Subject: Robot arm for our lathe loading stations

Hello,

We load cast hubs into lathes for a large car maker, who reopens our price every January. We need a six-axis collaborative robot arm with a pneumatic three-finger gripper, 6,000 a year. We can pay €9,000 each without the control cabinet, and need 3% off every year after that.

The arm must carry 5 kg at its tool face, gripper included, and reach 850 mm from the base's axis with the gripper pointing down to table height. Our hubs weigh up to 1.5 kg and are gripped by spigots of 28 to 30 mm. It should return to a point within 0.05 mm and turn its joints at 150°/s. Base and wrist joints must turn a full turn each way. When it seats a hub it must feel the push, up to 40 N.

People work beside it. If power fails it must hold its load and sag no more than 30 mm, and one person must be able to move it without power. Coolant mist and dust call for IP54. With gripper and cable it may weigh 25 kg.

Our tables have four M8 threads on a 132 mm circle, two 8 mm dowels 134 mm apart and a round seat of 170 mm. The cabinet gives 48 V DC, 200 W on average, through a 6 m cable with an M23 plug. Air comes at 6 bar from under the table. The tool face must be ISO 9409-1-50-4-M6, because we swap tools by hand between batches. A fitter should be able to change a joint on site in an hour.

I understand you have turning, milling, sheet metal, welding, printing, board assembly and test benches, and regular suppliers for mouldings, castings, forgings, pressings, extrusions, composites, rubber, heat treatment, coatings and drives.

Regards,
Purchasing, loading systems

---

**The arm held straight out**

The shoulder has the hardest work. I choose links of 425 and 392.2 mm, and the last wrist joint stands another 99.7 mm out. With the arm level and the gripper down, the load hangs 917 mm from the shoulder's axis: 5 × 9.81 × 0.917 = 45 N m. I estimate 60 N m for the arm's own weight, so the shoulder holds about 105 N m.

For the layout I weigh fork joints against joints that sit side by side. A fork is stiff, but its cheeks stop the next link well short of a full turn. I offset the links instead: 137.8 mm out at the shoulder, 131.2 mm back at the elbow and 126.7 mm out at wrist 1. The load ends up 133 mm beside the base's axis.

**Six joints from two sizes**

The price decides how many kinds of joint there are. Six tailored joints would need six sets of tools and small lots of gears. One size throughout would put three large modules at the wrist, about 7 kg more at some 0.85 m, or 60 N m more at the shoulder. So I take two sizes, three of each. The three large joints share every piece, 18,000 a year of most. The small ones differ only in the length of the housing's branch.

Each module holds motor, gear, brake, encoders and drive board, and its output lies square to its mounting branch. For the gear I compare planetary and strain wave reducers. One arcminute of planetary backlash is 0.25 mm at 850 mm, five times the allowed error. I buy strain wave units of 101:1 with a crossed roller bearing built in. The large one is rated for 108 N m lasting; I limit the joint to 150 N m peak. Its frameless motor gives 1.5 × 101 × 0.75 = 114 N m lasting. At 180°/s it runs at 30 × 101 = 3,030 rpm, under its 3,200.

The small gear lasts at 11 N m, with a 28 N m peak. A 5 kg load centred 50 mm beyond the tool face lies at worst 180 mm from wrist 1's axis, which makes 8.8 N m. The wrist's own weight adds under 2 N m by estimate. The motor's 0.42 × 101 × 0.7 = 30 N m covers the peak.

An absolute 20-bit encoder reads each output directly; one count is 0.005 mm at 850 mm.

**Stopping with the power off**

A spring-applied disc brake needs a coil that pulls against its full clamping spring all day. I use a four-armed steel star on the motor shaft, caught by a sprung pin. The solenoid only moves the pin and holds it with 0.5 W, 3 W for the whole arm out of 200.

The star sits between oiled bronze washers under a 330 N wave spring. Two faces at 18 mm give 2 × 0.12 × 330 × 0.018 = 1.4 N m, or 144 N m at the joint before gear friction. Each clutch is shimmed to slip at 180 N m, and at 30 N m on the wrists.

The motor turns at most 90° before an arm meets the pin, which is 0.89° at the joint. With the gripper down, shoulder, elbow and wrist 1 together let the load sag by 14 + 8 + 2 = 24 mm. By then the load is moving, and the shoulder's clutch slips until it stops. With 36 N m of gear friction that takes (105 − 36) / (180 − 105) × 0.89° = 0.82°, another 13 mm. The sum is 37 mm, over the 30 mm allowed. Two arms would let the load fall twice as far before the catch. Six would pass the pin every 3.3 ms at full speed, and I estimate that it needs 3.5 ms to rise. So I keep four. Instead, the drives must short the motor windings when power fails: a load that creeps onto the pin sags only the first 24 mm, or 0.0155 rad × (997 + 572 + 180) mm = 27 mm with the tool tilted outwards. A hub at the fingertips still sags 0.0155 × (1,077 + 652 + 260) = 31 mm, so the way to the catch must shrink too, by a second pin or by more arms and a quicker pin. How well the shorted windings brake, how much they drag when someone moves the arm by hand, and what gear and motor bear at full speed, has to be worked out, and the sag measured.

**Seams, castings and tubes**

A fitter must part the arm at any joint. Flange screws would need either access from inside or a flange wider than the housings. I put face teeth on one lip and pockets in its mate, and draw the lips together with two half clamps and two screws. At 180 N m each of the 15 teeth on a large seam carries 180 / 0.045 / 15 = 267 N. A square lug allows one position only. There are ten such seams in three sizes.

Housings and elbow bend are A356, gravity cast around sand cores. Milling from solid wastes most of the block, and pressure casting would wreck the cores that form the wide rooms behind the narrow necks. Large walls are 3.5 mm, small ones 3 mm. T6 treatment comes before machining.

The straight links are drawn 6061 tube bonded to turned ends, so a shorter arm needs only shorter tubes, wires and hoses. The upper tube is 86 mm with a 6 mm wall. Under 105 N m it bends by 105,000 × 231 / (70,000 × 1.21 million) = 0.29 mrad, about 0.2 mm at the tool. The forearm's 74 × 3.5 mm section would bend 2.5 times as much there, so I keep it for the lighter link.

The bearing carriers are die cast, which gives them the brake pin's guide and a heat pillar for the board in one piece. Caps are moulded PP, and the guard plates over the boards are glass-filled PBT. Rubber bands over the clamps, PTFE slide rings, shaft seals and foam cap gaskets are meant to keep out the mist.

**Wires inside, air outside**

Supply and bus run from board to board through a tube that is bonded into each output flange and passes up the hollow motor shaft, 13 mm inside on the large joints and 8 mm on the small. The wires are fine and lie loose in a braid, tied on both sides of the joint. Two 4 mm air hoses would fill the small tube alone, so the air runs outside, strapped to the links, with a loop for each wrist joint and the base's slack under the table.

**Feeling the push**

Motor current is a poor gauge here. Lifting 105 N m at 0.75 efficiency loses 105 / 0.75 − 105 = 35 N m in the gear, or 38 N at the tool, against the 40 N to be felt. I put a flexure of 7075 with three 7 × 7.5 mm spokes and strain gauges behind the tool face. Below it come an adapter, a bought changer with one lock screw, a plate, and a bought gripper whose milled fingers open to 33 mm and close to 25 mm.

**Building and repair**

Each module is built and tested alone: stator and shaft, carrier and brake, gear and output, then board and guard. The arm goes together from the foot upwards, wires plugged before the caps go on. To change a joint the fitter takes off the caps, then the band and clamp on each side, pulls the plugs and teaches the joint's zero again. Two set screws free the output encoder, so that board, brake and gear come out without heat.

**Against the order**

- Reach: met. With the fingertips at table height the gripper's axis gets out to 923 mm.
- Payload: not shown. With the gripper down the shoulder holds 105 of 108 N m, and with it tilted outwards wrist 1 holds up to 10.8 of 11, too close for estimated weights, which have to be worked out piece by piece. At full stretch with the tool tilted outwards the shoulder passes 108, and a 5 kg load centred much over 50 mm from the tool face can overload the wrist's lasting rating. Short moves only would be a limit for the buyer to grant; otherwise these joints need larger gears, and the shoulder perhaps a larger motor.
- Hubs: the fingers fit, but the hold isn't shown. 325 N of grip at friction 0.15 carries 49 N; a hub weighs 15 N. Pushed sideways with 40 N it needs 43 N, and hard stops add more, so the grip has to be worked out for oily spigots.
- Speed: met, 180°/s against 150.
- People beside it: not shown. The forces of a knock or pinch have to be worked out and measured to ISO/TS 15066, and the drives' safe limits set by them.
- Return within 0.05 mm, 40 N sensing, IP54 and 200 W average: to be tested.
- Full turns: wires and hose are long enough by estimate, with wire life to be tested. Near the ends the air hose bends tighter than its usual 20 mm radius, so all-day programs should stay clear of them. The order sets no such limit, so the loops must grow until the hose keeps its 20 mm, though longer ones catch more easily.
- Power failure: the load is held, 180 against 105 N m, if the brake star survives the catch, but the sag is missed at the worst place. A level arm at rest with 5 kg and the gripper down sags up to 37 mm by estimate, and more with the gripper held straight out. An arm in motion runs on until its clutches stop it; that distance is to be tested.
- Moving it by hand: only partly met. At full stretch it takes about 195 N sideways and 310 N upwards. Otherwise a cap must come off to press the brake's button. Someone may be trapped, so each cap needs a sealed push button over the brake's, sunk so that nobody frees the joint by leaning on it; at full stretch the other hand then holds (105 − 36) / 0.917 = 75 N, and lifts with (105 + 36) / 0.917 = 154 N plus the drag of the shorted windings. A flat rubber lid won't do: the pin stands 1.7 mm deep in the star, so with 0.5 mm of play the lid would have to sink 2.2 mm, further than a fingertip dips into a narrow hole. It takes a raised crown or a plunger with over 2.7 mm of travel, in a well that a gloved finger can enter. The small caps rise only about 6 mm above the brake's rod, so their height has to be worked out with it.
- Mass: met, 21.7 of 25 kg by estimate.
- Table, tool face, plug and air: met, but the table still needs an outlet for the hoses; the foot is 149 mm across. A 5/2 valve for under the table, not in the model yet, is to come in the box. It has two coils and a detent, so it stays as it is when power fails, and a closed gripper stays closed while the air lasts. To hold the hub after that, the gripper needs piloted check valves. The outlet, and the cabinet's outputs for the two coils, need the buyer's word.
- Joint change in an hour and tool change by hand: to be timed. The base and elbow joints may take longer, because each has a plug that is fitted after the wires are threaded and has to be fitted anew.
- Price: not costed, so neither the €9,000 nor the 3% off each year is shown; every piece has to be priced before release. Two module sizes, shared castings and cut tubes serve it.

The brake star worries me most. Caught at full speed, I estimate 1,190 MPa in the large one. Hardened C45 yields near 1,250, which leaves only 5%, and a break would drop the arm, so the stars are of hardened spring steel. Its grade, the star's shape and the margin still have to be worked out, and it needs an early test. The hanging air loop also suits only an arm that stands on a table.

**Open points**

The model that follows doesn't have these yet:

- Needed before release: shorted windings, a shorter way to the brake's catch, the brake star's final shape, cap buttons, longer air loops, the air valves, larger shoulder and wrist gears unless the buyer grants short moves only, and the table's hose outlet.

design.py (build123d, millimetres) builds the pieces and their assembly, and ends with product, the parts list, where each made piece names the folder of its shop programs. Its other words: bodies: what moves as one, the first standing still; joins: how the copies of a body hold; joints: a tree, each at 0 in the pose drawn; stops: copies that meet at the end of a range; couples: gears, screws, belts and cables; followers: pushed along until they touch; springs: their two ends; order: each copy with the way it comes from, and how far; show: about six seconds of the product at work; stands: false if it is held, hung or bolted down; mounted: what a wall, door or bench holds; yearly: how many are made in a year; spec: the ratings, loads, sizes and flows of such a product; drives: what moves each axis; tools: tool points with their payload; harnesses: wires and cables with their ends, holds and runs, cut to length. Part 1 of 4:

FILE: design.py
"""Six-axis collaborative arm, 5 kg payload and 850 mm reach, with a pneumatic three-finger gripper.

A joint module is drawn about its own axis Z: the cap is at +Z, the output at -Z, and the side branch points to +X.
"""

import math
from collections import defaultdict
from functools import cache

from build123d import *


class Sizes:
    """A set of named sizes."""

    def __init__(self, **sizes):
        vars(self).update(sizes)


# Axes
SHOULDER_HEIGHT, UPPER_ARM, FOREARM = 162.5, 425, 392.2
SHOULDER_OFFSET, ELBOW_OFFSET, WRIST_1_OFFSET, WRIST_2_OFFSET, TOOL_OFFSET = 137.8, 131.2, 126.7, 99.7, 99.6
POSE = {"base": -130, "shoulder": 6, "elbow": 116, "wrist 1": -32, "wrist 2": 0, "wrist 3": -52}
FOOT_TURN = 141
AXIS_RANGE, AXIS_SPEED, RATIO = 360, 180, 101
FROM_ZERO = {"base": -91, "shoulder": -96, "elbow": -116, "wrist 1": 58, "wrist 2": -90, "wrist 3": -52}

# Fits, on the radius
PRESS, PIN_PRESS, BEARING_FIT, SLIP, BOND = 0.022, 0.01, 0.005, 0.02, 0.04
LEAD_IN, EDGE = 0.5, 0.3
STOCK, DRAFT, CAST_EDGE = 1.2, 2, 0.4  # on castings
DRILL_POINT = 140
PITCH = {2: 0.4, 2.5: 0.45, 3: 0.5, 4: 0.7, 5: 0.8, 6: 1, 8: 1.25}
CLEARANCE = {2: 2.2, 3: 3.4, 4: 4.5, 6: 6.6, 8: 8.5}
COUNTERBORE = {3: 6, 4: 8, 6: 11}
CAP_HEAD = {2: (3.8, 1.5), 3: (5.5, 2.5), 4: (7, 3), 6: (10, 5)}  # ISO 4762: head, key

# Toothed couplings
TEETH, FLANK, CLAMP_GAP, CLAMP_CHAMFER = 16, 30, 1, 0.7
LUG_PLAY, LUG_CHAMFER = 0.2, 0.8
# A band is drawn as moulded: it is stretched by nearly 2% onto its clamp, and each lip bends back by the squeeze
BAND = Sizes(proud=0.3, bevel=0.9, squeeze=0.55, root=1.1, relief=1.5, tongue=(1.2, 0.8))
FLANK_RISE = math.tan(math.radians(FLANK))
WIDE_SEAM = dict(band=12, clamp_w=10, lips=2.4, thin_lip=1.3, gap=0.4, pocket=2, tip_gap=0.4, screw=4, screw_l=16, screw_seat=7,
                 slot=10, lug=3.2, cast_neck=4.5, end_wall=6, root=1, stretch=0.9, seal_tip=0.7)
LARGE_SEAM = Sizes(name="Large", band_r=58.2, clamp_r=56.6, lip_r=47.7, neck_r=45, bore_r=42.5, screw_x=51.9, **WIDE_SEAM)
MIDDLE_SEAM = Sizes(name="Middle", band_r=48.2, clamp_r=46.6, lip_r=37.6, neck_r=35, bore_r=32.5, screw_x=41.7, **WIDE_SEAM)
SMALL_SEAM = Sizes(name="Small", band_r=38.7, clamp_r=37.5, lip_r=29.8, neck_r=27.8, bore_r=25.5, screw_x=33.6,
                   band=8, clamp_w=7.4, lips=1.5, thin_lip=0.8, gap=0.3, pocket=1.1, tip_gap=0.3, screw=3, screw_l=12, screw_seat=5.5,
                   slot=6, lug=2.2, cast_neck=3.5, end_wall=4.5, root=0.75, stretch=0.7, seal_tip=0.35)

# Joint modules
LARGE = Sizes(
    name="Large", seam=LARGE_SEAM, r=58, wall=3.5, mouth=-64.8, rim=36, slope=22, blend=(6, 50),  # housing
    top=66, tilt=5.5, crown=11, dome=1100, cap_wall=2.2, bead=(1.4, 4.8),  # cap
    posts=4, post_r=47.5, post_start=45, upper_post=10,  # standoffs and cap screws
    gear=25, gear_r=55, shoulder=-21, brim=3.5, brim_r=44, race=21.5, spline=10, spline_r=42.5, pitch_r=31.8, web=6,  # gear unit
    screw=4, gear_screws=12, gear_screw_r=51, gear_screw_l=35, flange_screws=16, flange_screw_r=38.5, flange_screw_l=25,
    stator_r=42.5, stack=(-10, 4), winding=5.5, air_r=31.5, rotor_r=16, ledge=2, case_r=46, bulkhead=4.5, seat=10.5,  # motor
    bearing="6805", journal_r=12.5, inner_ring_r=14.4, bearing_r=18.5, bearing_w=7, front_bearing=-26, seal_r=16, seal_w=4,
    nose_r=11, nose_seal_r=14, cam_hub=11, key=(3, 10, 1.8), clip=(1.2, 11.45, 3), clip_land=3.1, bore_r=9, tube_r=8, tube_bore_r=6.5,  # shaft
    steady="6702", steady_r=10.5, mouth_r=4, preload=(0.4, 3.2, 40), clutch=(0.5, 2.25, 330), slip=180,  # wave washers: sheet, free height, newtons
    retainer=1.4, sleeve_r=15, disc_r=21, star_r=34.5, pin_r=36, pin_angle=22, pad_r=44, pad=(12, 30), pad_angle=180,  # brake and heat pad
    star_ring_r=20, arm_root=7, arm_blend=12, guide_wall=3.6, guide_root=1.5,  # brake star and guide of its pin
    board_r=52.5, notch=(12, 10), lead_angle=102, motor_plug=29, plug_r=42, axis_plug=253, branch_plug=291, plug_h=16, bundle_r=2.5,  # board
    nut=22, hub_screws=(135, 225),  # thread of the motor encoder hub, set screws of the output encoder hub
    rated=108, peak=150, efficiency=0.75, torque_per_amp=0.16, motor_wire="AWG16 PTFE")
SMALL = Sizes(
    name="Small", seam=SMALL_SEAM, r=38.5, wall=3, mouth=-46, rim=27, slope=26, blend=(6, 34),
    top=57, tilt=1.5, crown=9, dome=700, cap_wall=2, bead=(1.3, 4.3),
    posts=3, post_r=31, post_start=60, upper_post=6,
    gear=14, gear_r=35, shoulder=-19, brim=2.5, brim_r=28, race=14.5, spline=6, spline_r=25, pitch_r=17.8, web=4,
    screw=3, gear_screws=8, gear_screw_r=32, gear_screw_l=22, flange_screws=8, flange_screw_r=22, flange_screw_l=16,
    stator_r=25, stack=(-10.5, 3.5), winding=3, air_r=17.5, rotor_r=10, ledge=1.5, case_r=28.5, bulkhead=4, seat=9,
    bearing="6803", journal_r=8.5, inner_ring_r=9.95, bearing_r=13, bearing_w=5, front_bearing=-23, seal_r=11.5, seal_w=3,
    nose_r=7.5, nose_seal_r=10.5, cam_hub=8, key=(2, 6, 1.2), clip=(1, 7.6, 2.2), clip_land=2.6, bore_r=6, tube_r=5.5, tube_bore_r=4,
    steady="6700", steady_r=7.5, mouth_r=3, preload=(0.3, 3.2, 30), clutch=(0.25, 2.15, 85), slip=30,
    retainer=1.2, sleeve_r=10, disc_r=14, star_r=22, pin_r=23.5, pin_angle=28, pad_r=28.5, pad=(8, 17), pad_angle=141,
    star_ring_r=13, arm_root=4, arm_blend=6, guide_wall=1.6, guide_root=0,
    board_r=34, notch=(10, 7), lead_angle=86, motor_plug=18.8, plug_r=27.5, axis_plug=214, branch_plug=262, plug_h=10, bundle_r=2,
    nut=15, hub_screws=(90, 180),
    rated=11, peak=28, efficiency=0.7, torque_per_amp=0.14, motor_wire="AWG22 silicone")
LARGE_BRANCH = SHOULDER_OFFSET + LARGE.mouth - LARGE_SEAM.band
WRIST_1_BRANCH = 55
WRIST_2_BRANCH = WRIST_1_OFFSET + SMALL.mouth - SMALL_SEAM.band
WRIST_3_BRANCH = WRIST_2_OFFSET + SMALL.mouth - SMALL_SEAM.band
BRANCH_STEP, BLEND_SINK = 0.4, 0.1
SLIDE_RING, SLIDE_SPIGOT, SLIDE_WALL = 0.8, 3, 1.5
GASKET, GASKET_FITTED = 1.5, 1
RIB, HUB_WALL, RELIEF = 3, 3, 1
CARRIER, SPIGOT, BEARING_LIP, RING_LAND, WAVE = 2.5, 1.5, 1.2, 2, 1.4
LOWER_POST, MIDDLE_POST, POST_STUD, LONG_STUD, POST_AF = 15, 10, 6, 8, 5.5
BOARD, BOARD_HOLE, THERMAL_PAD = 1.6, 3.2, 1.5
GUARD, GUARD_ARM, GUARD_CUP, STEADY_W, STEADY_GAP, STEADY_FIT, TUBE_STEP = 2, 7.6, 3, 4, 0.5, 0.02, 0.5
TIE_POST = Sizes(thick=2, wide=6, neck=3.4, foot=1, waist=3, head=1.5)
TIE_TAB, TIE_MOUNT = Sizes(inset=8, long=11, wide=3, head=(5.5, 2)), (12.5, 4.5)
RETAINER, BORE_GROOVE = 0.5, (0.4, 0.6)  # the ring behind the fixed bearing
NUT, SET_SCREW = Sizes(pitch=0.5, collar=0.9, pilot=1.2, relief=(0.35, 0.8), slot=(3, 1)), (3, 6)
STAR, STAR_ARMS, STAR_TIP, STAR_CORNER, FRICTION_WASHER, CLUTCH_WAVE, CLUTCH_SHIM = 1.5, 4, 3, 1, 0.5, 1.1, 0.3
PIN_D, PIN_L, PIN_STEM, PIN_HOLLOW, PIN_FLOOR, PIN_GUIDE, PIN_STROKE = 6, 6.6, 2, (3, 4.8), 1.5, 7, 2.2
# The spring is light when set, so that a hot solenoid overcomes it, and stiff enough to lift the pin into a gap of the star at full speed
BRAKE_SPRING = Sizes(wire=0.25, outer=2.6, coils=8, free=8, fitted=5.3)
SOLENOID = Sizes(body=(11, 12, 20), screws=[(3.7, 4.2), (-3.7, -4.2)], thread=3, plunger=(4, 11), floor=5, rod=3)
CODE_RING, READ_HEAD, READ_GAP = 1.5, (5, 5, 1), 0.5
CAP_DRAFT, CAP_PROUD, CAP_FLOOR, CAP_RECESS_R, CAP_BOSS_R = 1, 0.6, 1.8, 3.7, 5.3
# A cap stands on the casting: its ribs fit the turned register and stop on the rim, which sets the gasket's squeeze
# It doesn't touch the standoffs: shoulder screws pass its holes freely and hold it down through rubber washers, 45 N each
REGISTER, CAP_RIB = 0.5, Sizes(count=30, wide=1.2, deep=2.5, stop=0.8, draft=0.5)
CAP_SCREW, CAP_HOLE, CAP_WASHER, CAP_WASHER_FITTED = Sizes(head=(6.5, 1.6), shoulder=(4, 5), thread=4), 4.8, 3, 2.4

for s in (LARGE, SMALL):  # heights along a module's axis
    s.room_r = s.r - s.wall
    s.register_r = s.room_r + REGISTER
    s.coupling = s.mouth - s.seam.band / 2
    s.race_top = s.shoulder - s.brim
    s.spline_top = s.race_top - s.race
    s.flange = s.spline_top - s.spline
    s.tooth_root = s.coupling + s.seam.lips - s.seam.thin_lip
    s.tube_start = s.tooth_root - s.seam.gap - s.seam.pocket + s.seam.tip_gap
    s.floor = s.shoulder + s.bulkhead
    s.seal = s.front_bearing - WAVE - s.seal_w - 0.1
    s.hub_end = s.seal - BEARING_LIP
    s.cam = s.flange + s.clip[0] + s.clip_land
    s.key_z = s.cam + s.cam_hub / 2
    s.step_r = s.journal_r - 0.5
    s.rear_bearing = s.seat - SPIGOT
    s.carrier_end = s.rear_bearing - RING_LAND
    s.star = s.seat + PIN_FLOOR + PIN_GUIDE + 0.6
    s.motor_hub = s.star + STAR + FRICTION_WASHER + CLUTCH_SHIM + CLUTCH_WAVE
    s.sleeve_end = s.motor_hub - NUT.collar
    s.pilot_end = s.sleeve_end + NUT.pilot
    s.thread_start = s.pilot_end + NUT.relief[1]
    s.board = s.seat + CARRIER + LOWER_POST
    s.parting, s.pad_top = s.seat - LEAD_IN, s.board - 0.8 * THERMAL_PAD
    s.motor_ring = s.board - READ_HEAD[2] - READ_GAP - CODE_RING
    s.shaft_end = s.motor_ring + CODE_RING
    s.output_ring = s.board + BOARD + READ_HEAD[2] + READ_GAP
    s.guard = s.board + BOARD + MIDDLE_POST
    s.tube_end = s.guard + GUARD_CUP - STEADY_GAP
    s.steady_z = s.tube_end - STEADY_W
    s.tip_r = s.tube_r - TUBE_STEP
    s.axis_tie = s.guard + GUARD_CUP + GUARD + TIE_POST.foot + TIE_POST.waist / 2
    s.post_top = s.guard + GUARD + s.upper_post
    s.cap_seat = s.post_top + CAP_SCREW.shoulder[1] - CAP_WASHER_FITTED - CAP_FLOOR
    s.read_r = (s.sleeve_r + s.disc_r) / 2
    s.gear_thread = s.gear_screw_l - (s.shoulder - s.spline_top - RELIEF) + 1.5
POST_THREAD = LONG_STUD - CARRIER + 1.5

# Foot: four M8 bolts on a 132 mm circle, two 8 mm locating holes
FOOT_R, FOOT_SKIRT, FOOT_BOLT_R, FOOT_PAD, FOOT_COUNTERBORE, FOOT_DOWEL = 74.5, 19, 66, 22, (13.5, 8.5), (8, 9)
RECESS_ROOT, RECESS_R, RECESS_ANGLE = 59.1, 10, 120
FOOT_COUPLING = SHOULDER_HEIGHT + LARGE.coupling
FOOT_ROOM_R, FOOT_SHELF, EARTH_AT, EARTH_THREAD = 51, 13, (46.5, 90), 9.5
COVER_R, COVER, COVER_SEAT, COVER_SCREW_R, COVER_THREAD, FOOT_GASKET_R = 60.5, 1.5, 3.5, 56.5, 6.5, 54
CABLE_D, CABLE_Z, CABLE_HOLE, FLOOR_CABLE = 10, 12, 14, 30
SADDLE = Sizes(at=45.7, grip=9.6, wide=6, sheet=1, screws=9)
# The M23 plug pair on the base's lead. Its far end rests on the table, and the stiff lead holds the near end up
CONNECTOR = Sizes(r=14, body_r=13, gland_r=13.5, neck_r=11, thread=(23, 1, 10), collar=6, nut=25, neck=5, body=37, gland=17, flats=24, nose=3, at=(39, -188), turn=-21, tilt=10)

# Tubes and elbow bend. An end is: length of its collar, length to the tube
UPPER_TUBE_R, FOREARM_TUBE_R = 43, 37
TUBE_WALL = {UPPER_TUBE_R: 6, FOREARM_TUBE_R: 3.5}
UPPER_END, FOREARM_ELBOW_END, FOREARM_WRIST_END = (5, 24), (3.5, 15), (2, 8)
TUBE_SPIGOT, TUBE_SEAT_WALL = 24, 3  # bonded lap
BEND_REACH, BEND_FULLNESS, BEND_WALL, BEND_STEP = 72, 2.35, 3.5, 0.4
BEND_RISE = ELBOW_OFFSET + LARGE.mouth - LARGE_SEAM.band
UPPER_TUBE_START = LARGE_BRANCH + LARGE_SEAM.band + UPPER_END[1]
UPPER_TUBE = UPPER_ARM - 2 * UPPER_TUBE_START
FOREARM_TUBE_START = BEND_REACH + MIDDLE_SEAM.band + FOREARM_ELBOW_END[1]
FOREARM_TUBE = FOREARM - FOREARM_TUBE_START - WRIST_1_BRANCH - SMALL_SEAM.band - FOREARM_WRIST_END[1]

# Tool flange, ISO 9409-1-50-4-M6, with heights from the crossing of axes 5 and 6
TOOL_FACE, TOOL_SPIGOT_R, TOOL_SPIGOT, TOOL_RECESS, TOOL_BOLT_R, TOOL_THREAD, TOOL_DOWEL = -TOOL_OFFSET, 31.5, 6.5, (15.75, 6.2), 25, 8, (6, 6.7)
SENSOR_R, SENSOR_END, SENSOR_BORE_R, TOOL_BODY_R, TOOL_COUNTERSINK = 37.5, -91, 35, 34.6, 7
SOCKET_Z, SOCKET_FLAT, SOCKET_THREAD, SOCKET_COLLAR, SOCKET_NOSE, SOCKET_CAP = -64, (36.3, 14), (8, 0.5), 1.5, 6.5, (5.2, 9)
SENSOR_WEB, SENSOR_PILOT_R, SENSOR_PILOT_PLAY, GAUGE_HOLE, RING_THREAD = (-79, -74), 4, 0.05, (21, 240, 6), 6.5
# The spokes need no stops: they bear 105 MPa at the wrist's peak torque and yield at over 130 N m
FLEXURE = Sizes(z=(-87.5, -80), r=32, ring_r=25, hub_r=13, spoke=7, corner=3.5, hub_screw=4, hub_screw_r=9.5, hub_screw_step=54, counterbore=7.5,
                dowel=(3, 10), dowel_r=(10.5, -10), dowel_angle=60, hub_seat=-77, ring_screw_r=28.5, seat=-83, seat_w=6)
TOOL_BACK, TOOL_SEAL_Z, TOOL_SEAL, TOOL_GROOVE = -86, -89, (67, 1.5), (33.8, 2)
TOOL_BOARD_R, TOOL_POST, TOOL_POST_R = 24, 5, 19.5
STANDOFFS = {LOWER_POST: LONG_STUD, MIDDLE_POST: POST_STUD, LARGE.upper_post: POST_STUD, SMALL.upper_post: POST_STUD, TOOL_POST: 4}  # length: stud
TOOL_BOARD_Z = SENSOR_WEB[1] + TOOL_POST
TOOL_PLUGS = {"J2": (-2, 16, 0), "J3": (1, -9.5, 0)}  # x, y, turn
TOOL_BUS = Sizes(angle=149, tie=6.5, holes=3.2, hole=3, plug=19.2)  # the bus lies along this radius, tied between two holes

# Gripper stack
ADAPTER_R, ADAPTER_END, CHANGER_R, CHANGER_END, PLATE_END, GRIPPER_END = 32.5, -121.5, 31, -160, -174, -219.5
PILOT_R, PILOT, ADAPTER_SEAT, CHANGER_SEAT, PLATE_SEAT, GRIPPER_SEAT = 10, 2.5, TOOL_FACE - 9.5, -134.5, -169, -196
CHANGER_SEAM = (ADAPTER_END + CHANGER_END) / 2
LOCK = Sizes(r=12, high=12, vee=2.5, angle=315, z=-134, screw=6, screw_l=20, pull=0.5)  # the changer's spigot and its lock screw
PLATE_SCREW_R, GRIPPER_SCREW_R, STACK_THREAD = 15.5, 24.5, 8.5
# Pins clock each face of the stack and carry its torque: 30 N m shear the changer's with 76 MPa
# They are pressed into tool flange, changer and gripper, and enter radial slots in adapter and plate, so that only the pilots centre
STACK_PIN = Sizes(d=5, long=10, hole=6, play=1, adapter=(0, -16.5), changer=(-10, -17), plate=(0, 22))
GRIPPER_R, GUIDE_TOP, JAW_STROKE, JAW_ANGLES = 32.5, -200, 4, (0, 120, 240)
JAW = Sizes(r=(15, 34), z=(-220, -207), w=8, head=(13, 5), screws=(21.5, 29.5))
FINGER, FINGER_SEAT, BRACKET_Z, BRACKET_HOLE = 11, -230, -191, 11
FINGER_OUTLINE = [(16.5, -220), (37.5, -220, 3), (37.5, -203), (45, -203, -2), (45, -228), (25, -240), (16.5, -240)]
FITTING = Sizes(r=4, stud=4, straight=17, elbow_h=7.5, reach=15)
# Air passes from the two supply ports on the robot side to close and open on the tool side; the bridge shuts two spare ways
# Elbows on the changer: angle round the tool, height, swivel of the outlet from straight down
ELBOWS = {"supply a": (55, -127, 90), "supply b": (74, -135, 70), "bridge a": (219, -127, -22), "bridge b": (128, -127, 8),
          "close": (205, -150, 85), "open": (45, -150, -85)}
GRIPPER_PORTS, GRIPPER_PORT_Z, BLANK_PORTS = {"close": 270, "open": 340}, -182, [(160, -129), (195, -128)]

# Hose straps: place along the tube, the side on which the hose lies, and the slant at which it passes under the strap
STRAP_W, STRAP, HOSE_R = 20, 1.5, 4.6
UPPER_STRAPS, FOREARM_STRAPS = ((152, 150, 0), (240, 127, -46)), ((178, 176, -20), (298, 170, -25))
# Hose mounts on the branches of the wrist 2 and wrist 3 housings and on the tool adapter, placed alike
HOSE_MOUNTS = ((57, 180, -110), (31, 100, -105), (-107, -55, -80))
# Free lengths of the air line over the joints, and the place of its valve under the table
AIR_LOOPS, AIR_VALVE = Sizes(table=1700, elbow=512, wrist_1=570, wrist_2=720, wrist_3=580), [190, -160, -110]
GUIDE_EYE = Sizes(r=13, rim=6, foot=11, foot_r=2, tie=4.8, at=79, side=-60)

SIDE, FLIP = Rot(0, 90, 0) * Rot(0, 0, 180), Rot(180, 0, 0)
FOOT_FRAME = Rot(0, 0, FOOT_TURN)
CONNECTOR_LEAN = Rot(0, 0, CONNECTOR.turn) * Rot(0, CONNECTOR.tilt, 0) * SIDE
CONNECTOR_NOSE = Pos(CONNECTOR.nose - CONNECTOR.gland_r, 0, CONNECTOR.nut + CONNECTOR.neck + CONNECTOR.body + CONNECTOR.gland - CONNECTOR.nose)
CONNECTOR_FRAME = Pos(*CONNECTOR.at, CONNECTOR.nose - (CONNECTOR_LEAN * CONNECTOR_NOSE).position.Z) * CONNECTOR_LEAN
BASE = Pos(0, 0, SHOULDER_HEIGHT) * Rot(0, 0, POSE["base"])
SHOULDER = BASE * Pos(SHOULDER_OFFSET, 0, 0) * SIDE * Rot(0, 0, -POSE["shoulder"])
ELBOW = SHOULDER * Pos(UPPER_ARM, 0, 0) * Rot(0, 0, 180)
BEND = ELBOW * Pos(0, 0, -ELBOW_OFFSET) * Rot(0, 0, 180 - POSE["elbow"])
WRIST_1 = BEND * Pos(FOREARM, 0, 0) * Rot(0, 180, 0)
WRIST_2 = WRIST_1 * Rot(0, 0, POSE["wrist 1"]) * Pos(0, 0, -WRIST_1_OFFSET) * SIDE
WRIST_3 = WRIST_2 * Rot(0, 0, POSE["wrist 2"] - 90) * Pos(0, 0, -WRIST_2_OFFSET) * SIDE
TOOL = WRIST_3 * Rot(0, 0, POSE["wrist 3"])

CUT, BASED = Mode.SUBTRACT, (Align.CENTER, Align.CENTER, Align.MIN)


# Sketches and features that many pieces share

def tan(degrees):
    return math.tan(math.radians(degrees))


def polar(r, degrees, z=0.0):
    return r * math.cos(math.radians(degrees)), r * math.sin(math.radians(degrees)), z


def pattern(r, count, start=0.0, z=0.0):
    return [polar(r, start + 360 * k / count, z) for k in range(count)]


def up(z):
    return Pos(0, 0, z)


def from_below(points):
    return [Pos(*p) * FLIP for p in points]


def outline(points, plane=Plane.XZ):
    """A closed sketch. A third number rounds that corner, or chamfers it if negative."""
    with BuildSketch(plane) as sketch:
        with BuildLine():
            Polyline(*[p[:2] for p in points], close=True)
        make_face()
        for x, y, size in (p for p in points if len(p) == 3):
            corner = sketch.vertices().sort_by_distance((x, y, 0))[0]
            if size > 0:
                fillet(corner, size)
            else:
                chamfer(corner, -size)
    return sketch.sketch


def ring_section(inner, outer, z0, z1, corner=None):
    corners = [(inner, z0), (outer, z0), (outer, z1), (inner, z1)]
    return outline([(*p, corner) if corner and p[0] else p for p in corners])


def ring(inner, outer, z0, z1, corner=None):
    with BuildPart() as part:
        revolve(ring_section(inner, outer, z0, z1, corner), Axis.Z)
    return part.part


@cache
def tapped(d, depth):
    """A blind tapped hole that runs down from the origin, drilled two pitches deeper than its thread."""
    core, deep = (d - PITCH[d]) / 2, depth + 2 * PITCH[d]
    with BuildPart() as hole:
        revolve(outline([(0, 0), (d / 2, 0), (d / 2, -depth), (core, -depth), (core, -deep), (0, -deep - core / tan(DRILL_POINT / 2))]), Axis.Z)
    return hole.part


# Couplings

def lip(c, toothed, middle=0.0, way=1):
    """A coupling lip from its bore round to the end of its neck, on a piece that lies to that side of the band."""
    face = c.lips - c.thin_lip if toothed else c.thin_lip + c.gap - c.lips
    points = [(c.bore_r, face), (c.lip_r, face), (c.lip_r, c.lips), (c.neck_r, c.lips + (c.lip_r - c.neck_r) * FLANK_RISE), (c.neck_r, c.band / 2)]
    return [(r, middle + way * z) for r, z in points]


def cast_bore_r(c):
    return c.neck_r - c.cast_neck


@cache
def wedges(c, tip_gap):
    """The ring of 30 degree wedges that points down from a toothed lip. The place at +X is left to the keying lug."""
    root, depth, start = c.lips - c.thin_lip, c.gap + c.pocket, cast_bore_r(c) - 1
    foot, tip, z = depth / FLANK_RISE, tip_gap / FLANK_RISE, root - depth + tip_gap
    crest = [(tip, z), (-tip, z)] if tip else [(0, z)]
    with BuildPart() as part:
        for k in range(1, TEETH):
            plane = Plane(Rot(0, 0, 360 * k / TEETH) * Plane.YZ.offset(start).location)
            extrude(outline([(-foot, root), (foot, root), *crest], plane), c.lip_r + 1 - start, dir=plane.z_dir)
    return part.part


@cache
def teeth(c):
    """The square-sided lug is wider than a pocket: anywhere but in its slot it holds the lips too far apart for the clamp."""
    root = c.lips - c.thin_lip
    crest = root - c.gap - c.lug
    with BuildPart() as part:
        add(wedges(c, c.tip_gap))
        with Locations((c.neck_r, 0, crest)):
            Box(c.band, c.slot - 2 * LUG_PLAY, root - crest, align=BASED)
        revolve(outline([(c.bore_r, crest), (c.lip_r, crest, -LUG_CHAMFER), (c.lip_r, root), (c.bore_r, root)]), Axis.Z, mode=Mode.INTERSECT)
    return part.part


@cache
def pockets(c):
    root, depth = c.lips - c.thin_lip, c.gap + c.lug + c.tip_gap
    with BuildPart() as part:
        add(wedges(c, 0))
        with Locations((c.bore_r, 0, root - depth)):
            Box(2 * c.band, c.slot, depth, align=BASED)
    return part.part


@cache
def coupling_stub(c):
    """The cast stub below the band's middle from which a pocketed lip is turned."""
    end = lip(c, False, way=-1)[0][1] + STOCK
    return ring(0, c.lip_r + STOCK, -c.band / 2 - 1, end)


def cast_edge(skin_r, face, way):
    """The chamfer between a turned face and the cast skin, which lies to that side of it. It runs on past the skin."""
    return [(skin_r - CAST_EDGE, face), (skin_r + CAST_EDGE, face + way * 2 * CAST_EDGE)]


@cache
def coupling_cut(c, skin_r):
    """What is turned and milled off that stub. Both corners of a cast neck are rounded."""
    edge, bevel, inner, outer = lip(c, False, way=-1), cast_edge(skin_r, -c.band / 2, -1), cast_bore_r(c) - 2, c.band_r + 8
    with BuildPart() as waste:
        revolve(outline([*edge[1:3], *[(*corner, c.root) for corner in edge[3:]], *bevel, (outer, bevel[1][1]), (outer, c.band), (inner, c.band),
                         (inner, edge[0][1])]), Axis.Z)
        add(pockets(c))
    return waste.part


def clamp_profile(c):
    bore, root, half = c.neck_r + 0.5, c.lip_r + 0.4, c.clamp_w / 2
    mouth, floor = (c.lips + (c.lip_r - r) * FLANK_RISE for r in (bore, root))
    return [(bore, -half), (c.clamp_r, -half, -CLAMP_CHAMFER), (c.clamp_r, half, -CLAMP_CHAMFER), (bore, half),
            (bore, mouth), (root, floor), (root, -floor), (bore, -mouth)]


def clamp_thread(c):
    return c.screw_l - c.screw_seat - CLAMP_GAP / 2 + 2 * PITCH[c.screw]


def clamp_counterbore(c):
    """Its diameter, and the width of the window that opens it to the outside."""
    return CAP_HEAD[c.screw][0] + 0.3, c.screw + 2


def half_clamp(c, threaded):
    with BuildPart() as clamp:
        revolve(outline(clamp_profile(c)), Axis.Z)
        split(bisect_by=Plane((0, CLAMP_GAP / 2, 0), z_dir=(0, 1, 0)))
        with Locations(*[Pos(x, CLAMP_GAP / 2, 0) * Rot(90, 0, 0) for x in (-c.screw_x, c.screw_x)]):
            if threaded:
                add(tapped(c.screw, clamp_thread(c)), mode=CUT)
            else:
                add(ring(0, CLEARANCE[c.screw] / 2, -c.screw_seat, 1), mode=CUT)
                add(ring(0, clamp_counterbore(c)[0] / 2, -c.clamp_r, CLAMP_GAP / 2 - c.screw_seat), mode=CUT)
        if not threaded:
            with Locations(*[(way * (c.screw_x + 5), c.screw_seat + c.clamp_r / 2) for way in (-1, 1)]):
                Box(10, c.clamp_r, clamp_counterbore(c)[1], mode=CUT)
    return clamp.part


def band_inside(c):
    """The band's inside, from the tip of the upper lip to the edge of the bore."""
    bore, half = c.clamp_r - c.stretch, c.band / 2
    return [(bore + c.seal_tip, half + BAND.squeeze), (bore, half + BAND.squeeze - c.seal_tip),
            (c.band_r + BAND.proud - c.stretch - BAND.root, half - BAND.bevel - 0.15), (bore, half - BAND.relief)]


def seam_band(c):
    """Stretched over the clamp, it closes the seam: a lip on each side presses on the neighbour's face.

    Two tongues stop the clamp's splits, and keep the band from creeping round.
    """
    side = [(c.band_r + BAND.proud - c.stretch, c.band / 2 - BAND.bevel, 0.5), *band_inside(c)]
    with BuildPart() as band:
        revolve(outline([*[(r, -z, *corner) for r, z, *corner in reversed(side)], *side], Plane.YZ), Axis.Z)
        with PolarLocations(c.clamp_r - c.stretch - BAND.tongue[0], 2):
            Box(BAND.tongue[0] + EDGE, BAND.tongue[1], c.band - 2 * (BAND.relief + EDGE), align=(Align.MIN, Align.CENTER, Align.CENTER))
    return band.part


# Housings

def rim_plane(s, above=0.0):
    return Plane((0, 0, s.rim), x_dir=(1, 0, tan(s.slope)), z_dir=(-tan(s.slope), 0, 1)).offset(above)


def gear_screws(s, z):
    return pattern(s.gear_screw_r, s.gear_screws, 180 / s.gear_screws, z)


def flange_screws(s, z):
    return pattern(s.flange_screw_r, s.flange_screws, 180 / s.flange_screws, z)


def posts(s, z):
    return pattern(s.post_r, s.posts, s.post_start, z)


@cache
def branch_blend(s):
    """The upper half of the blend from barrel to branch: tight in the crotch, wide on the flank."""
    barrel, branch, sections = s.r - BLEND_SINK, s.r - BRANCH_STEP - BLEND_SINK, []
    for angle in range(2, 179, 8):
        y, z, _ = polar(1, angle)
        ball = s.blend[0] + (s.blend[1] - s.blend[0]) * y ** 4
        centre = Vector(math.sqrt((barrel + ball) ** 2 - ((branch + ball) * y) ** 2), (branch + ball) * y, (branch + ball) * z)
        to_barrel, to_branch = -Vector(centre.X, centre.Y, 0).normalized(), -Vector(0, y, z)
        between = (to_barrel + to_branch).normalized()
        a, middle, b = (centre + way * ball for way in (to_barrel, between, to_branch))
        root = centre + between * (ball / between.dot(to_barrel) + 1.5)
        sections.append(Wire([Edge.make_bezier(a, 2 * middle - (a + b) / 2, b), Edge.make_line(b, root), Edge.make_line(root, a)]))
    return Solid.make_loft(sections)


@cache
def housing_skin(s, branch):
    """The outside as cast: barrel and branch, with stock at the three openings."""
    with BuildPart() as skin:
        Cylinder(s.r, 4 * s.r, rotation=(0, 0, 180))
        with Locations(SIDE):
            Cylinder(s.r - BRANCH_STEP, branch + s.r / 2, align=BASED)
        add(branch_blend(s))
        add(branch_blend(s).mirror(Plane.XY))
        split(bisect_by=Plane.XY.offset(s.mouth + SLIDE_RING - STOCK))
        split(bisect_by=Plane.YZ.offset(branch + STOCK), keep=Keep.BOTTOM)
        split(bisect_by=rim_plane(s, STOCK), keep=Keep.BOTTOM)
        with Locations(branch_seam(s, branch)):
            add(coupling_stub(s.seam))
    return skin.part


def branch_seam(s, branch):
    return SIDE * up(branch + s.seam.band / 2)


@cache
def housing_room(s, branch):
    """The inside as cast, running out through the three openings: gear room, bulkhead with hub, ribbed motor case.."""
    far, hub_r, gear_r, land_r = s.r + 30, s.bearing_r + HUB_WALL, s.gear_r - STOCK, s.brim_r - 1
    through_r, case_top, pocket_r = s.journal_r + 1, s.seat + STOCK, s.stator_r - s.ledge - STOCK
    with BuildPart() as side:
        with Locations(SIDE):
            add(ring(0, s.room_r - BRANCH_STEP - 0.2, 0, branch - s.seam.end_wall, 2))
        split(bisect_by=Plane.XY.offset(s.shoulder - 4))
        with Locations(SIDE):
            Cylinder(cast_bore_r(s.seam), branch + 30, align=BASED)
        add(ring(0, s.r, -far, s.floor).rotate(Axis.Z, 180), mode=CUT)
        Cylinder(s.case_r + 2, 2 * far, rotation=(0, 0, 180), mode=CUT)
    with BuildPart() as room:
        revolve(outline([
            (0, -far), (gear_r, -far), (gear_r, s.shoulder - STOCK, 1), (land_r, s.shoulder - STOCK), (land_r - 1.5, s.shoulder + RELIEF),
            (hub_r, s.shoulder + RELIEF, 1.5), (hub_r, s.hub_end, 1), (through_r, s.hub_end), (through_r, s.seal + STOCK),
            (s.seal_r - STOCK, s.seal + STOCK), (s.seal_r - STOCK, s.front_bearing), (s.bearing_r - STOCK, s.front_bearing), (s.bearing_r - STOCK, s.floor + STOCK),
            (pocket_r, s.floor + STOCK, 1), (pocket_r, s.stack[0] + STOCK), (s.stator_r - STOCK, s.stack[0] + STOCK),
            (s.stator_r - STOCK, case_top), (s.case_r, case_top), (s.case_r, s.floor), (s.room_r, s.floor), (s.room_r, s.seat + EDGE),
            (s.register_r - STOCK, s.seat + 1), (s.register_r - STOCK, far), (0, far)], Plane.XZ.rotated((0, 0, 180))), Axis.Z)
        add(side.part)
        with Locations(up(s.floor - 1)):
            with PolarLocations((s.case_r + s.room_r) / 2, s.gear_screws, 180 / s.gear_screws):
                Box(s.room_r - s.case_r + 2, 2 * s.screw + 1, s.gear_thread + 5.5 - s.bulkhead, align=BASED, mode=CUT)  # bosses of the gear screws
                Box(s.room_r - s.case_r + 2, RIB, s.stack[1] - s.floor, align=BASED, mode=CUT)  # ribs
            with PolarLocations((s.case_r + s.room_r) / 2, s.posts, s.post_start):
                Box(s.room_r - s.case_r + 2, 7, case_top - s.floor + 1, align=BASED, mode=CUT)  # bosses of the standoffs
    return room.part


def gear_bore(s):
    mouth = s.mouth + SLIDE_RING
    return [(s.r + 1, mouth), (s.gear_r, mouth, -LEAD_IN), (s.gear_r, s.shoulder), (s.brim_r - 3, s.shoulder)]


def motor_bore(s):
    """The cap's register, the seats of bearing carrier and stator, the pocket of the winding head, and the seats of front bearing and seal."""
    step, pocket_r = s.front_bearing - WAVE, s.stator_r - s.ledge
    return [(s.register_r, s.top), (s.register_r, s.seat), (s.stator_r, s.seat, -EDGE), (s.stator_r, s.stack[0]), (pocket_r, s.stack[0]), (pocket_r, s.floor),
            (s.bearing_r, s.floor, -LEAD_IN), (s.bearing_r, step), (s.seal_r, step, -EDGE), (s.seal_r, s.seal), (s.journal_r + 0.8, s.seal)]


def housing(s, branch):
    with BuildPart() as part:
        add(housing_skin(s, branch))
        add(housing_room(s, branch), mode=CUT)
        split(bisect_by=rim_plane(s), keep=Keep.BOTTOM)
        revolve(outline([(0, s.mouth - 2), (s.r + 1, s.mouth - 2), *cast_edge(s.r, s.mouth + SLIDE_RING, 1)[::-1], *gear_bore(s)[1:], (s.brim_r - 3, s.mouth)]), Axis.Z, mode=CUT)
        revolve(outline([(0, s.top), *motor_bore(s), (0, s.seal)]), Axis.Z, mode=CUT)
        with Locations(*from_below(gear_screws(s, s.shoulder))):
            add(tapped(s.screw, s.gear_thread), mode=CUT)
        with Locations(*posts(s, s.seat)):
            add(tapped(3, POST_THREAD), mode=CUT)
        with Locations(branch_seam(s, branch)):
            add(coupling_cut(s.seam, s.r - BRANCH_STEP), mode=CUT)
    return part.part


# Caps

@cache
def cap_body(s, inset):
    """The cap as a solid, smaller all round by inset, running on below its rim."""
    low, high = s.rim - s.r * tan(s.slope) - 6, s.top + 12
    r = s.r + CAP_PROUD - inset
    with BuildPart() as body:
        with Locations(up(low)):
            Cone(r, r - (high - low) * tan(CAP_DRAFT), high - low, align=BASED)
        with Locations(up(s.top) * Rot(0, -s.tilt, 0) * up(-s.dome) * Rot(0, 90, 0)):
            Sphere(s.dome - inset, mode=Mode.INTERSECT)
        fillet(body.faces().filter_by(GeomType.SPHERE)[0].edges(), s.crown - inset)
    return body.part


def cap_bosses(s, inset):
    """The pockets that reach down to the standoffs; on the small cap they join the wall."""
    to_wall = s.post_r + CAP_BOSS_R + 1.5 > s.r - s.cap_wall
    with BuildPart() as bosses:
        with BuildSketch(Plane.XY.offset(s.cap_seat + inset)):
            with PolarLocations(s.post_r + 5 * to_wall, s.posts, s.post_start):
                if to_wall:
                    SlotCenterToCenter(10, 2 * (CAP_BOSS_R - inset))
                else:
                    Circle(CAP_BOSS_R - inset)
        extrude(amount=25, taper=-2)
    return bosses.part


@cache
def cap_ribs(s):
    """They run from the crown down past the rim, and clear the board's edge.."""
    inner = s.board_r + 0.45
    with BuildPart() as ribs:
        for k in range(CAP_RIB.count):
            angle = 360 * (k + 0.5) / CAP_RIB.count
            tip = s.rim + polar(s.register_r, angle)[0] * tan(s.slope) - CAP_RIB.deep
            if tip > s.seat + EDGE and all(math.dist(polar(inner, angle), post) > CAP_BOSS_R + 3.5 for post in posts(s, 0)):
                with BuildSketch(Plane(Rot(0, 0, angle) * Pos(inner, 0, tip))):
                    Rectangle(s.r - inner, CAP_RIB.wide, align=(Align.MIN, Align.CENTER))
                extrude(amount=s.top, taper=-CAP_RIB.draft)
                lead_in = [(s.register_r - 0.6, tip), (s.r + 1, tip), (s.register_r + 0.3, tip + 1.5)]
                extrude(outline(lead_in, Plane.XZ.rotated((0, 0, angle))), CAP_RIB.wide, both=True, mode=CUT)
        add(cap_body(s, s.cap_wall / 2), mode=Mode.INTERSECT)
        for r, above in ((s.register_r - SLIP, 0), (s.register_r + CAP_RIB.stop, GASKET_FITTED)):
            add(ring(r, s.r + 2, 0, s.top).split(rim_plane(s, above), Keep.BOTTOM), mode=CUT)
    return ribs.part


def cap(s):
    r = s.r + CAP_PROUD + s.bead[0]
    with BuildPart() as bead:
        Cone(r + 0.2, r + 0.2 - 2 * s.top * tan(CAP_DRAFT), 2 * s.top, align=BASED)
        split(bisect_by=rim_plane(s, GASKET_FITTED + s.bead[1]), keep=Keep.BOTTOM)
        fillet(bead.faces().filter_by(GeomType.PLANE).sort_by(Axis.Z)[-1].edges(), 1.2)
    with BuildPart() as part:
        add(cap_body(s, 0))
        add(bead.part)
        split(bisect_by=rim_plane(s, GASKET_FITTED))
        add(cap_body(s, s.cap_wall) - cap_bosses(s, 0), mode=CUT)
        add(cap_ribs(s))
        with Locations(*posts(s, s.cap_seat + CAP_FLOOR)):
            Cone(CAP_RECESS_R, CAP_RECESS_R + 25 * tan(2), 25, align=BASED, mode=CUT)
            Cylinder(CAP_HOLE / 2, 3 * CAP_FLOOR, mode=CUT)
    return part.part


def gasket_radii(s):
    return s.register_r + CAP_RIB.stop + 0.1, s.r + 1


def cap_gasket(s):
    stretch = 1 / math.cos(math.radians(s.slope))
    inner, outer = gasket_radii(s)
    with BuildPart() as gasket:
        with BuildSketch():
            Ellipse(outer * stretch, outer)
            Ellipse(inner * stretch, inner, mode=CUT)
        extrude(amount=GASKET)
    return gasket.part



def slide_ring_profile(s):
    face, seat, bore = s.mouth + SLIDE_RING, s.gear_r + 0.04, s.gear_r - SLIDE_WALL
    return [(bore, s.mouth), (s.r - 0.1, s.mouth), (s.r - 0.1, face), (seat, face), (seat, face + SLIDE_SPIGOT, -LEAD_IN), (bore, face + SLIDE_SPIGOT)]


def flange_hub_r(s):
    return s.nose_seal_r + 2.5


def output_flange_profile(s):
    c, seal, hub_end, skirt = s.seam, s.flange - s.seal_w, s.tube_start - 2.5, s.flange + 2
    return [(s.tube_bore_r, hub_end, 2), (flange_hub_r(s), hub_end, -EDGE), (flange_hub_r(s), s.flange - s.web), (c.bore_r, s.flange - s.web),
            *lip(c, True, s.coupling)[:-1], (c.neck_r, skirt, -EDGE), (s.spline_r, skirt, -LEAD_IN), (s.spline_r, s.flange),
            (s.nose_seal_r, s.flange, -EDGE), (s.nose_seal_r, seal), (s.nose_r + 0.5, seal), (s.nose_r + 0.5, seal - 0.7),
            (s.tube_r, seal - 0.7, -EDGE), (s.tube_r, s.tube_start), (s.tube_bore_r, s.tube_start)]


def output_flange(s):
    with BuildPart() as flange:
        revolve(outline(output_flange_profile(s)), Axis.Z)
        with Locations(up(s.coupling)):
            add(teeth(s.seam))
        with Locations(*flange_screws(s, s.flange - s.web)):
            Cylinder(CLEARANCE[s.screw] / 2, s.web, align=BASED, mode=CUT)
    return flange.part


def cable_tube_profile(s):
    """The shoulder sets the gap of the output encoder; hub and steady bearing slide onto the seat above it."""
    body, tip = s.tube_r - SLIP, s.tip_r - BEARING_FIT
    return [(s.tube_bore_r, s.tube_start), (body, s.tube_start, -EDGE), (body, s.output_ring), (tip, s.output_ring),
            (tip, s.tube_end, -EDGE), (s.tube_bore_r, s.tube_end, -EDGE)]


def motor_shaft_profile(s):
    nose, land, end, relief = s.flange - s.seal_w - 0.2, s.flange + 0.5, s.shaft_end, s.nut / 2 - NUT.relief[0]
    cam, journal, abutment, rotor, hubs = s.step_r - 0.01, s.journal_r + BEARING_FIT, s.inner_ring_r - 0.25, s.rotor_r - SLIP, s.step_r + PRESS
    groove, front, magnets, rear_end = s.cam - s.clip[0] - 0.1, s.front_bearing + s.bearing_w, s.stack[0] - 1, s.rear_bearing + s.bearing_w - 0.2
    return [(s.bore_r, nose), (s.nose_r, nose, -LEAD_IN), (s.nose_r, land), (cam, land + 0.8), (cam, groove), (s.clip[1], groove), (s.clip[1], s.cam),
            (cam, s.cam), (cam, s.cam + s.cam_hub), (journal, s.cam + s.cam_hub, -0.15), (journal, front), (abutment, front), (abutment, magnets - 2),
            (s.rotor_r + 1.5, magnets - 2, -EDGE), (s.rotor_r + 1.5, magnets), (rotor, magnets), (rotor, s.stack[1] + 1.2), (abutment, s.stack[1] + 3),
            (abutment, s.rear_bearing), (journal, s.rear_bearing), (journal, rear_end - 0.8), (hubs, rear_end), (hubs, s.sleeve_end - 1),
            (cam, s.sleeve_end - 0.5), (cam, s.pilot_end, -0.15), (relief, s.pilot_end), (relief, s.thread_start), (s.nut / 2, s.thread_start),
            (s.nut / 2, end, -EDGE), (s.bore_r, end)]


def key_place(s):
    return Pos(s.step_r - s.key[2], 0, s.key_z) * SIDE


def key_slots(s):
    """A slotted key turns the ring nut while a second one inside it holds the shaft, so that the gear takes none of the torque."""
    return up(s.shaft_end - NUT.slot[1]) * Box(NUT.slot[0], 2 * s.disc_r, NUT.slot[1], align=BASED, mode=Mode.PRIVATE)


def motor_shaft(s):
    with BuildPart() as shaft:
        revolve(outline(motor_shaft_profile(s)), Axis.Z)
        with BuildSketch(key_place(s)):  # keyway, DIN 6885
            SlotOverall(s.key[1], s.key[0])
        extrude(amount=s.key[0], mode=CUT)
        add(key_slots(s), mode=CUT)
    return shaft.part


def brake_hub_profile(s):
    foot, seat, sleeve = s.rear_bearing + s.bearing_w, s.star - FRICTION_WASHER, s.sleeve_r - 0.1
    neck = s.inner_ring_r - 0.05
    return [(s.step_r, foot, -EDGE), (neck, foot), (neck, seat - 1.4), (s.disc_r, seat - 1.4, -EDGE), (s.disc_r, seat), (sleeve, seat),
            (sleeve, s.sleeve_end, -0.15), (s.step_r, s.sleeve_end)]


def motor_encoder_hub_profile(s):
    spigot, collar, step = s.sleeve_r - SLIP, s.sleeve_r - 0.1, s.pilot_end + EDGE
    return [(s.step_r, s.sleeve_end, -0.15), (collar, s.sleeve_end, -EDGE), (collar, s.motor_hub), (s.disc_r, s.motor_hub), (s.disc_r, s.motor_ring),
            (spigot, s.motor_ring), (spigot, s.shaft_end, -EDGE), (s.nut / 2, s.shaft_end), (s.nut / 2, step), (s.step_r, step)]


def motor_encoder_hub(s):
    """A ring nut, centred by a sliding fit. It is tightened to 5 N m on the brake hub, and comes off again to change the clutch's shim."""
    with BuildPart() as hub:
        revolve(outline(motor_encoder_hub_profile(s)), Axis.Z)
        add(key_slots(s), mode=CUT)
    return hub.part


def output_encoder_hub_profile(s):
    seat, spigot, back, boss = s.output_ring + CODE_RING, s.sleeve_r - SLIP, s.steady_z - STEADY_GAP, s.tip_r + 0.8
    return [(s.tip_r, s.output_ring, -0.2), (spigot, s.output_ring, -EDGE), (spigot, seat), (s.sleeve_r + 2, seat),
            (s.sleeve_r + 2, back), (boss, back), (boss, back + EDGE), (s.tip_r, back + EDGE)]


def set_screws(s, r):
    """Places at that radius on the axes of the output encoder hub's two set screws."""
    middle = (s.output_ring + CODE_RING + s.steady_z - STEADY_GAP) / 2
    return [Rot(0, 0, angle) * up(middle) * SIDE * up(r) for angle in s.hub_screws]


def output_encoder_hub(s):
    with BuildPart() as hub:
        revolve(outline(output_encoder_hub_profile(s)), Axis.Z)
        with Locations(*set_screws(s, s.tip_r - 1)):
            Cylinder(SET_SCREW[0] / 2, s.disc_r, align=BASED, mode=CUT)
    return hub.part

def brake_pin_profile():
    """From the floor of its guide, pushed clear of the star by the solenoid."""
    r, foot = PIN_D / 2 - 0.06, BRAKE_SPRING.fitted - PIN_HOLLOW[1]
    tip = CARRIER + LOWER_POST + BOARD - SOLENOID.rod - PIN_FLOOR
    return [(0, BRAKE_SPRING.fitted), (PIN_HOLLOW[0] / 2, BRAKE_SPRING.fitted), (PIN_HOLLOW[0] / 2, foot), (r, foot, -EDGE), (r, foot + PIN_L, -0.2),
            (PIN_STEM / 2, foot + PIN_L, 0.5), (PIN_STEM / 2, tip, -0.2), (0, tip)]


def turned(profile):
    with BuildPart() as part:
        revolve(outline(profile), Axis.Z)
    return part.part


# Bearing carrier, brake star, board and guard

def lead_notch(s):
    """The way of the motor leads through the carrier."""
    with BuildPart() as notch:
        with BuildSketch(Plane.XY.offset(s.rear_bearing - 1)):
            with Locations(Rot(0, 0, s.lead_angle) * Pos(s.air_r + 15.5, 0)):
                SlotOverall(30, s.notch[0] - 2)
        extrude(amount=8, taper=-4)
    return notch.part


def pad_pocket(s):
    """Cores out the heat pad from below."""
    with BuildPart() as pocket:
        with BuildSketch(Plane.XY.offset(s.parting)):
            with Locations(Rot(0, 0, s.pad_angle) * Pos(s.pad_r + (s is LARGE), 0)):
                RectangleRounded(3.8, s.pad[1] - 4.4, 1.8)
        extrude(amount=s.pad_top - s.parting - CARRIER, taper=2.6)
    return pocket.part


@cache
def carrier_casting(s):
    under, top, low, hub_top = s.parting, s.seat + CARRIER, s.rear_bearing, s.rear_bearing + s.bearing_w + BEARING_LIP
    hub_r, lip_r, bore = s.bearing_r + CARRIER, s.bearing_r - 1.5, s.bearing_r - LEAD_IN
    with BuildPart() as part:
        revolve(outline([(bore, s.carrier_end), (hub_r, s.carrier_end), (hub_r + 0.3, s.seat, 0.8), (s.stator_r - 2.3, s.seat, 0.8), (s.stator_r - 2, low), (s.stator_r + 0.4, low),
                         (s.stator_r + 0.5, under), (s.case_r + 0.2, under), (s.case_r, top), (hub_r + 0.3, top, 0.8), (hub_r, hub_top), (lip_r, hub_top),
                         (lip_r + 0.1, hub_top - BEARING_LIP - LEAD_IN), (bore - 0.4, hub_top - BEARING_LIP - LEAD_IN)]), Axis.Z)
        with BuildSketch(Plane.XY.offset(under)):  # ears
            with PolarLocations(s.post_r - 0.8, s.posts, s.post_start):
                SlotCenterToCenter(1.6, 7.4)
        extrude(amount=top - under, taper=DRAFT)
        with BuildSketch(Plane.XY.offset(under)):  # heat pad under the bridge transistors
            with Locations(Rot(0, 0, s.pad_angle) * Pos(s.pad_r, 0)):
                RectangleRounded(*s.pad, 3.5)
        extrude(amount=s.pad_top - under, taper=1.5)
        add(pad_pocket(s), mode=CUT)
        with Locations(polar(s.pin_r, s.pin_angle, top)):  # guide of the brake pin
            Cone(PIN_D / 2 + s.guide_wall + 0.3, PIN_D / 2 + s.guide_wall, PIN_FLOOR + PIN_GUIDE - CARRIER, align=BASED)
        if s.guide_root:
            fillet(part.edges(Select.LAST).sort_by(Axis.Z)[0], s.guide_root)
        with Locations(polar(s.pin_r, s.pin_angle, s.seat + PIN_FLOOR + LEAD_IN)):
            Cone(PIN_D / 2 - 1, PIN_D / 2 - 0.5, PIN_GUIDE, align=BASED, mode=CUT)
        add(lead_notch(s), mode=CUT)
    return part.part


def bore_groove(s):
    """Radius and walls of the groove whose ring holds the rear bearing against the gear's thrust."""
    low = s.rear_bearing - RETAINER
    return s.bearing_r + BORE_GROOVE[0], low, low + BORE_GROOVE[1]


def bearing_carrier(s):
    low, end = s.rear_bearing, s.carrier_end
    with BuildPart() as carrier:
        add(carrier_casting(s))
        revolve(outline([(s.stator_r - SLIP - EDGE - 1, low - 1), (s.r, low - 1), (s.r, s.seat), (s.stator_r - SLIP, s.seat), (s.stator_r - SLIP, low + EDGE)]), Axis.Z, mode=CUT)
        revolve(outline([(0, end - 1), (s.bearing_r + EDGE + 1, end - 1), (s.bearing_r, end + EDGE), (s.bearing_r, low + s.bearing_w), (0, low + s.bearing_w)]), Axis.Z, mode=CUT)
        add(ring(0, *bore_groove(s)), mode=CUT)
        with Locations(*posts(s, s.seat)):
            Cylinder(CLEARANCE[3] / 2, CARRIER, align=BASED, mode=CUT)
        with Locations(polar(s.pin_r, s.pin_angle, s.seat + PIN_FLOOR)):
            Cylinder(PIN_D / 2, PIN_GUIDE, align=BASED, mode=CUT)
    return carrier.part


def brake_star(s):
    """The tapered arms and the ring spring as one when the pin stops the star at full speed."""
    root, tip = math.sqrt(s.star_ring_r ** 2 - (s.arm_root / 2) ** 2), s.star_r - 0.1
    with BuildPart() as star:
        with BuildSketch() as plan:
            Circle(s.star_ring_r)
            with PolarLocations(0, STAR_ARMS):
                Polygon((root, -s.arm_root / 2), (tip, -STAR_TIP / 2), (tip, STAR_TIP / 2), (root, s.arm_root / 2), align=None)
            fillet(plan.vertices().sort_by_distance((0, 0, 0))[:2 * STAR_ARMS], s.arm_blend)
            fillet(plan.vertices().sort_by_distance((0, 0, 0))[-2 * STAR_ARMS:], STAR_CORNER)
            Circle(s.sleeve_r, mode=CUT)
        extrude(amount=STAR)
    return star.part


def solenoid_place(s):
    return Rot(0, 0, s.pin_angle) * Pos(s.pin_r, 0, 0)


def drive_board(s):
    with BuildPart() as board:
        with BuildSketch():
            Circle(s.board_r)
            with Locations(*[Rot(0, 0, angle) * Pos(s.board_r, 0) for angle in (0, s.lead_angle)]):  # ways for the wires
                RectangleRounded(2 * s.notch[1], s.notch[0], 3, mode=CUT)
            Circle(s.tube_r + 1.5, mode=CUT)
            with Locations(*posts(s, 0)):
                Circle(BOARD_HOLE / 2, mode=CUT)
            with Locations(solenoid_place(s)):
                Circle(BOARD_HOLE / 2, mode=CUT)
                with Locations(*SOLENOID.screws):
                    Circle(CLEARANCE[2] / 2, mode=CUT)
        extrude(amount=BOARD)
    return board.part


def tie_tab(s):
    """Stands out sideways from the last arm of the guard plate, toward the branch."""
    return Rot(0, 0, -s.post_start) * Pos(s.post_r - TIE_TAB.inset, 0)


def tie_post_face(s):
    """The side of the tie post on which the wires lie, with its draft."""
    return Plane((s.mouth_r + 0.1, 0, GUARD_CUP + GUARD), z_dir=(1, 0, -tan(DRAFT)))


def guard_plate(s):
    """Keeps the wires off the output encoder, seats the cable tube's steady bearing, and carries both bundles' ties."""
    seat, cup_r, shoulder, lid = s.steady_r - STEADY_FIT, s.steady_r + GUARD - 0.2, GUARD_CUP - STEADY_GAP, GUARD_CUP + GUARD
    with BuildPart() as guard:
        with BuildSketch() as plan:
            Circle(s.disc_r + 0.5)
            with PolarLocations(s.post_r / 2, s.posts, s.post_start):
                SlotCenterToCenter(s.post_r, GUARD_ARM)
            fillet(plan.vertices().filter_by(lambda v: math.hypot(v.X, v.Y) < s.disc_r + 1 and abs(v.Y) > 0.1), 1.5)
            with Locations(tie_tab(s)):
                Rectangle(TIE_TAB.wide, TIE_TAB.long, align=(Align.CENTER, Align.MIN))
                with Locations((0, TIE_TAB.long)):
                    RectangleRounded(*TIE_TAB.head, 0.8)
            Circle(s.steady_r + 1, mode=CUT)
            with Locations(*posts(s, 0)):
                Circle(CLEARANCE[3] / 2, mode=CUT)
        extrude(amount=GUARD)
        revolve(outline([(s.mouth_r, lid), (s.mouth_r, GUARD_CUP, 0.8), (seat - 0.8, GUARD_CUP), (seat - 0.8, shoulder), (seat, shoulder), (seat, shoulder - STEADY_W, -EDGE),
                         (cup_r - 0.1, shoulder - STEADY_W), (cup_r, 0), (cup_r - 0.2, lid, 1)]), Axis.Z)
        with BuildPart():  # tie post: the tie lies in its waist, and can't walk off
            with BuildSketch(Plane.YZ.offset(s.mouth_r)):
                with Locations((0, lid)):
                    Rectangle(TIE_POST.wide, TIE_POST.foot + TIE_POST.waist + TIE_POST.head, align=(Align.CENTER, Align.MIN))
                with Locations(*[(side * TIE_POST.wide / 2, s.axis_tie - s.guard) for side in (-1, 1)]):
                    RectangleRounded(TIE_POST.wide - TIE_POST.neck, TIE_POST.waist, EDGE, mode=CUT)
            extrude(amount=TIE_POST.thick + 0.2)
            split(bisect_by=tie_post_face(s))
    return guard.part


# Foot

def foot_profile():
    top, gasket = FOOT_COUPLING - LARGE_SEAM.band / 2, COVER_SEAT + GASKET_FITTED
    return [*lip(LARGE_SEAM, False, FOOT_COUPLING, -1), (LARGE.r - 0.2, top, -EDGE), (FOOT_R, FOOT_SKIRT, 30), (FOOT_R, 0, -LEAD_IN), (COVER_R + 0.5, 0, -LEAD_IN),
            (COVER_R + 0.5, COVER_SEAT), (FOOT_GASKET_R, COVER_SEAT), (FOOT_GASKET_R, gasket), (FOOT_ROOM_R, gasket),
            (FOOT_ROOM_R, FOOT_SHELF), (LARGE_SEAM.bore_r, FOOT_SHELF, -LEAD_IN)]


def recess_outline():
    apex = RECESS_ROOT + RECESS_R - RECESS_R / math.sin(math.radians(RECESS_ANGLE / 2))
    depth = FOOT_R + 4 - apex
    return [(apex + depth, depth * tan(RECESS_ANGLE / 2)), (apex, 0, RECESS_R), (apex + depth, -depth * tan(RECESS_ANGLE / 2))]


def foot_bolts(z):
    return pattern(FOOT_BOLT_R, 4, 45, z)


def foot_dowels():
    return pattern(FOOT_BOLT_R + 1, 2, 90)


def cover_screws(z):
    return pattern(COVER_SCREW_R, 6, 30, z)


def saddle_screws(z):
    return [(SADDLE.at, y, z) for y in (-SADDLE.screws, SADDLE.screws)]


def make_foot():
    with BuildPart() as foot:
        revolve(outline(foot_profile()), Axis.Z)
        with Locations(up(FOOT_COUPLING)):
            add(pockets(LARGE_SEAM), mode=CUT)
        for k in range(4):
            extrude(outline(recess_outline(), Plane(Rot(0, 0, 45 + 90 * k) * up(FOOT_PAD))), FOOT_COUPLING, dir=(0, 0, 1), mode=CUT)
        with Locations(*foot_bolts(0)):
            Cylinder(CLEARANCE[8] / 2, FOOT_PAD, align=BASED, mode=CUT)
            add(ring(0, FOOT_COUNTERBORE[0] / 2, FOOT_PAD - FOOT_COUNTERBORE[1], FOOT_PAD), mode=CUT)
        with Locations(*foot_dowels()):
            Cylinder(FOOT_DOWEL[0] / 2, FOOT_DOWEL[1], align=BASED, mode=CUT)
        with Locations(*from_below(cover_screws(COVER_SEAT) + saddle_screws(FOOT_SHELF))):
            add(tapped(3, COVER_THREAD), mode=CUT)
        with Locations(*from_below([polar(*EARTH_AT, FOOT_SHELF)])):
            add(tapped(4, EARTH_THREAD), mode=CUT)
        with Locations(up(CABLE_Z) * SIDE):
            add(ring(0, CABLE_HOLE / 2, FOOT_ROOM_R - 1, FOOT_R + 1), mode=CUT)
            Cylinder(SADDLE.grip / 2, FOOT_R, align=BASED, mode=CUT)  # the cable's bed in the shelf
    return foot.part


def make_foot_gasket():
    return ring(FOOT_ROOM_R - 0.5, FOOT_GASKET_R - 0.2, 0, GASKET)


def make_foot_cover():
    with BuildPart() as cover:
        with BuildSketch():
            Circle(COVER_R)
            with Locations(*cover_screws(0)):
                Circle(CLEARANCE[3] / 2, mode=CUT)
        extrude(amount=COVER)
    return cover.part


# Tubes and elbow bend

def tube_profile(r, length):
    seat, bore, deep = r - TUBE_SEAT_WALL, r - TUBE_WALL[r], TUBE_SPIGOT + 1
    return [(seat, 0, -LEAD_IN), (r, 0), (r, length), (seat, length, -LEAD_IN), (seat, length - deep), (bore, length - deep - 1), (bore, deep + 1), (seat, deep)]


def tube_end_bore(r):
    return r - TUBE_SEAT_WALL - 3
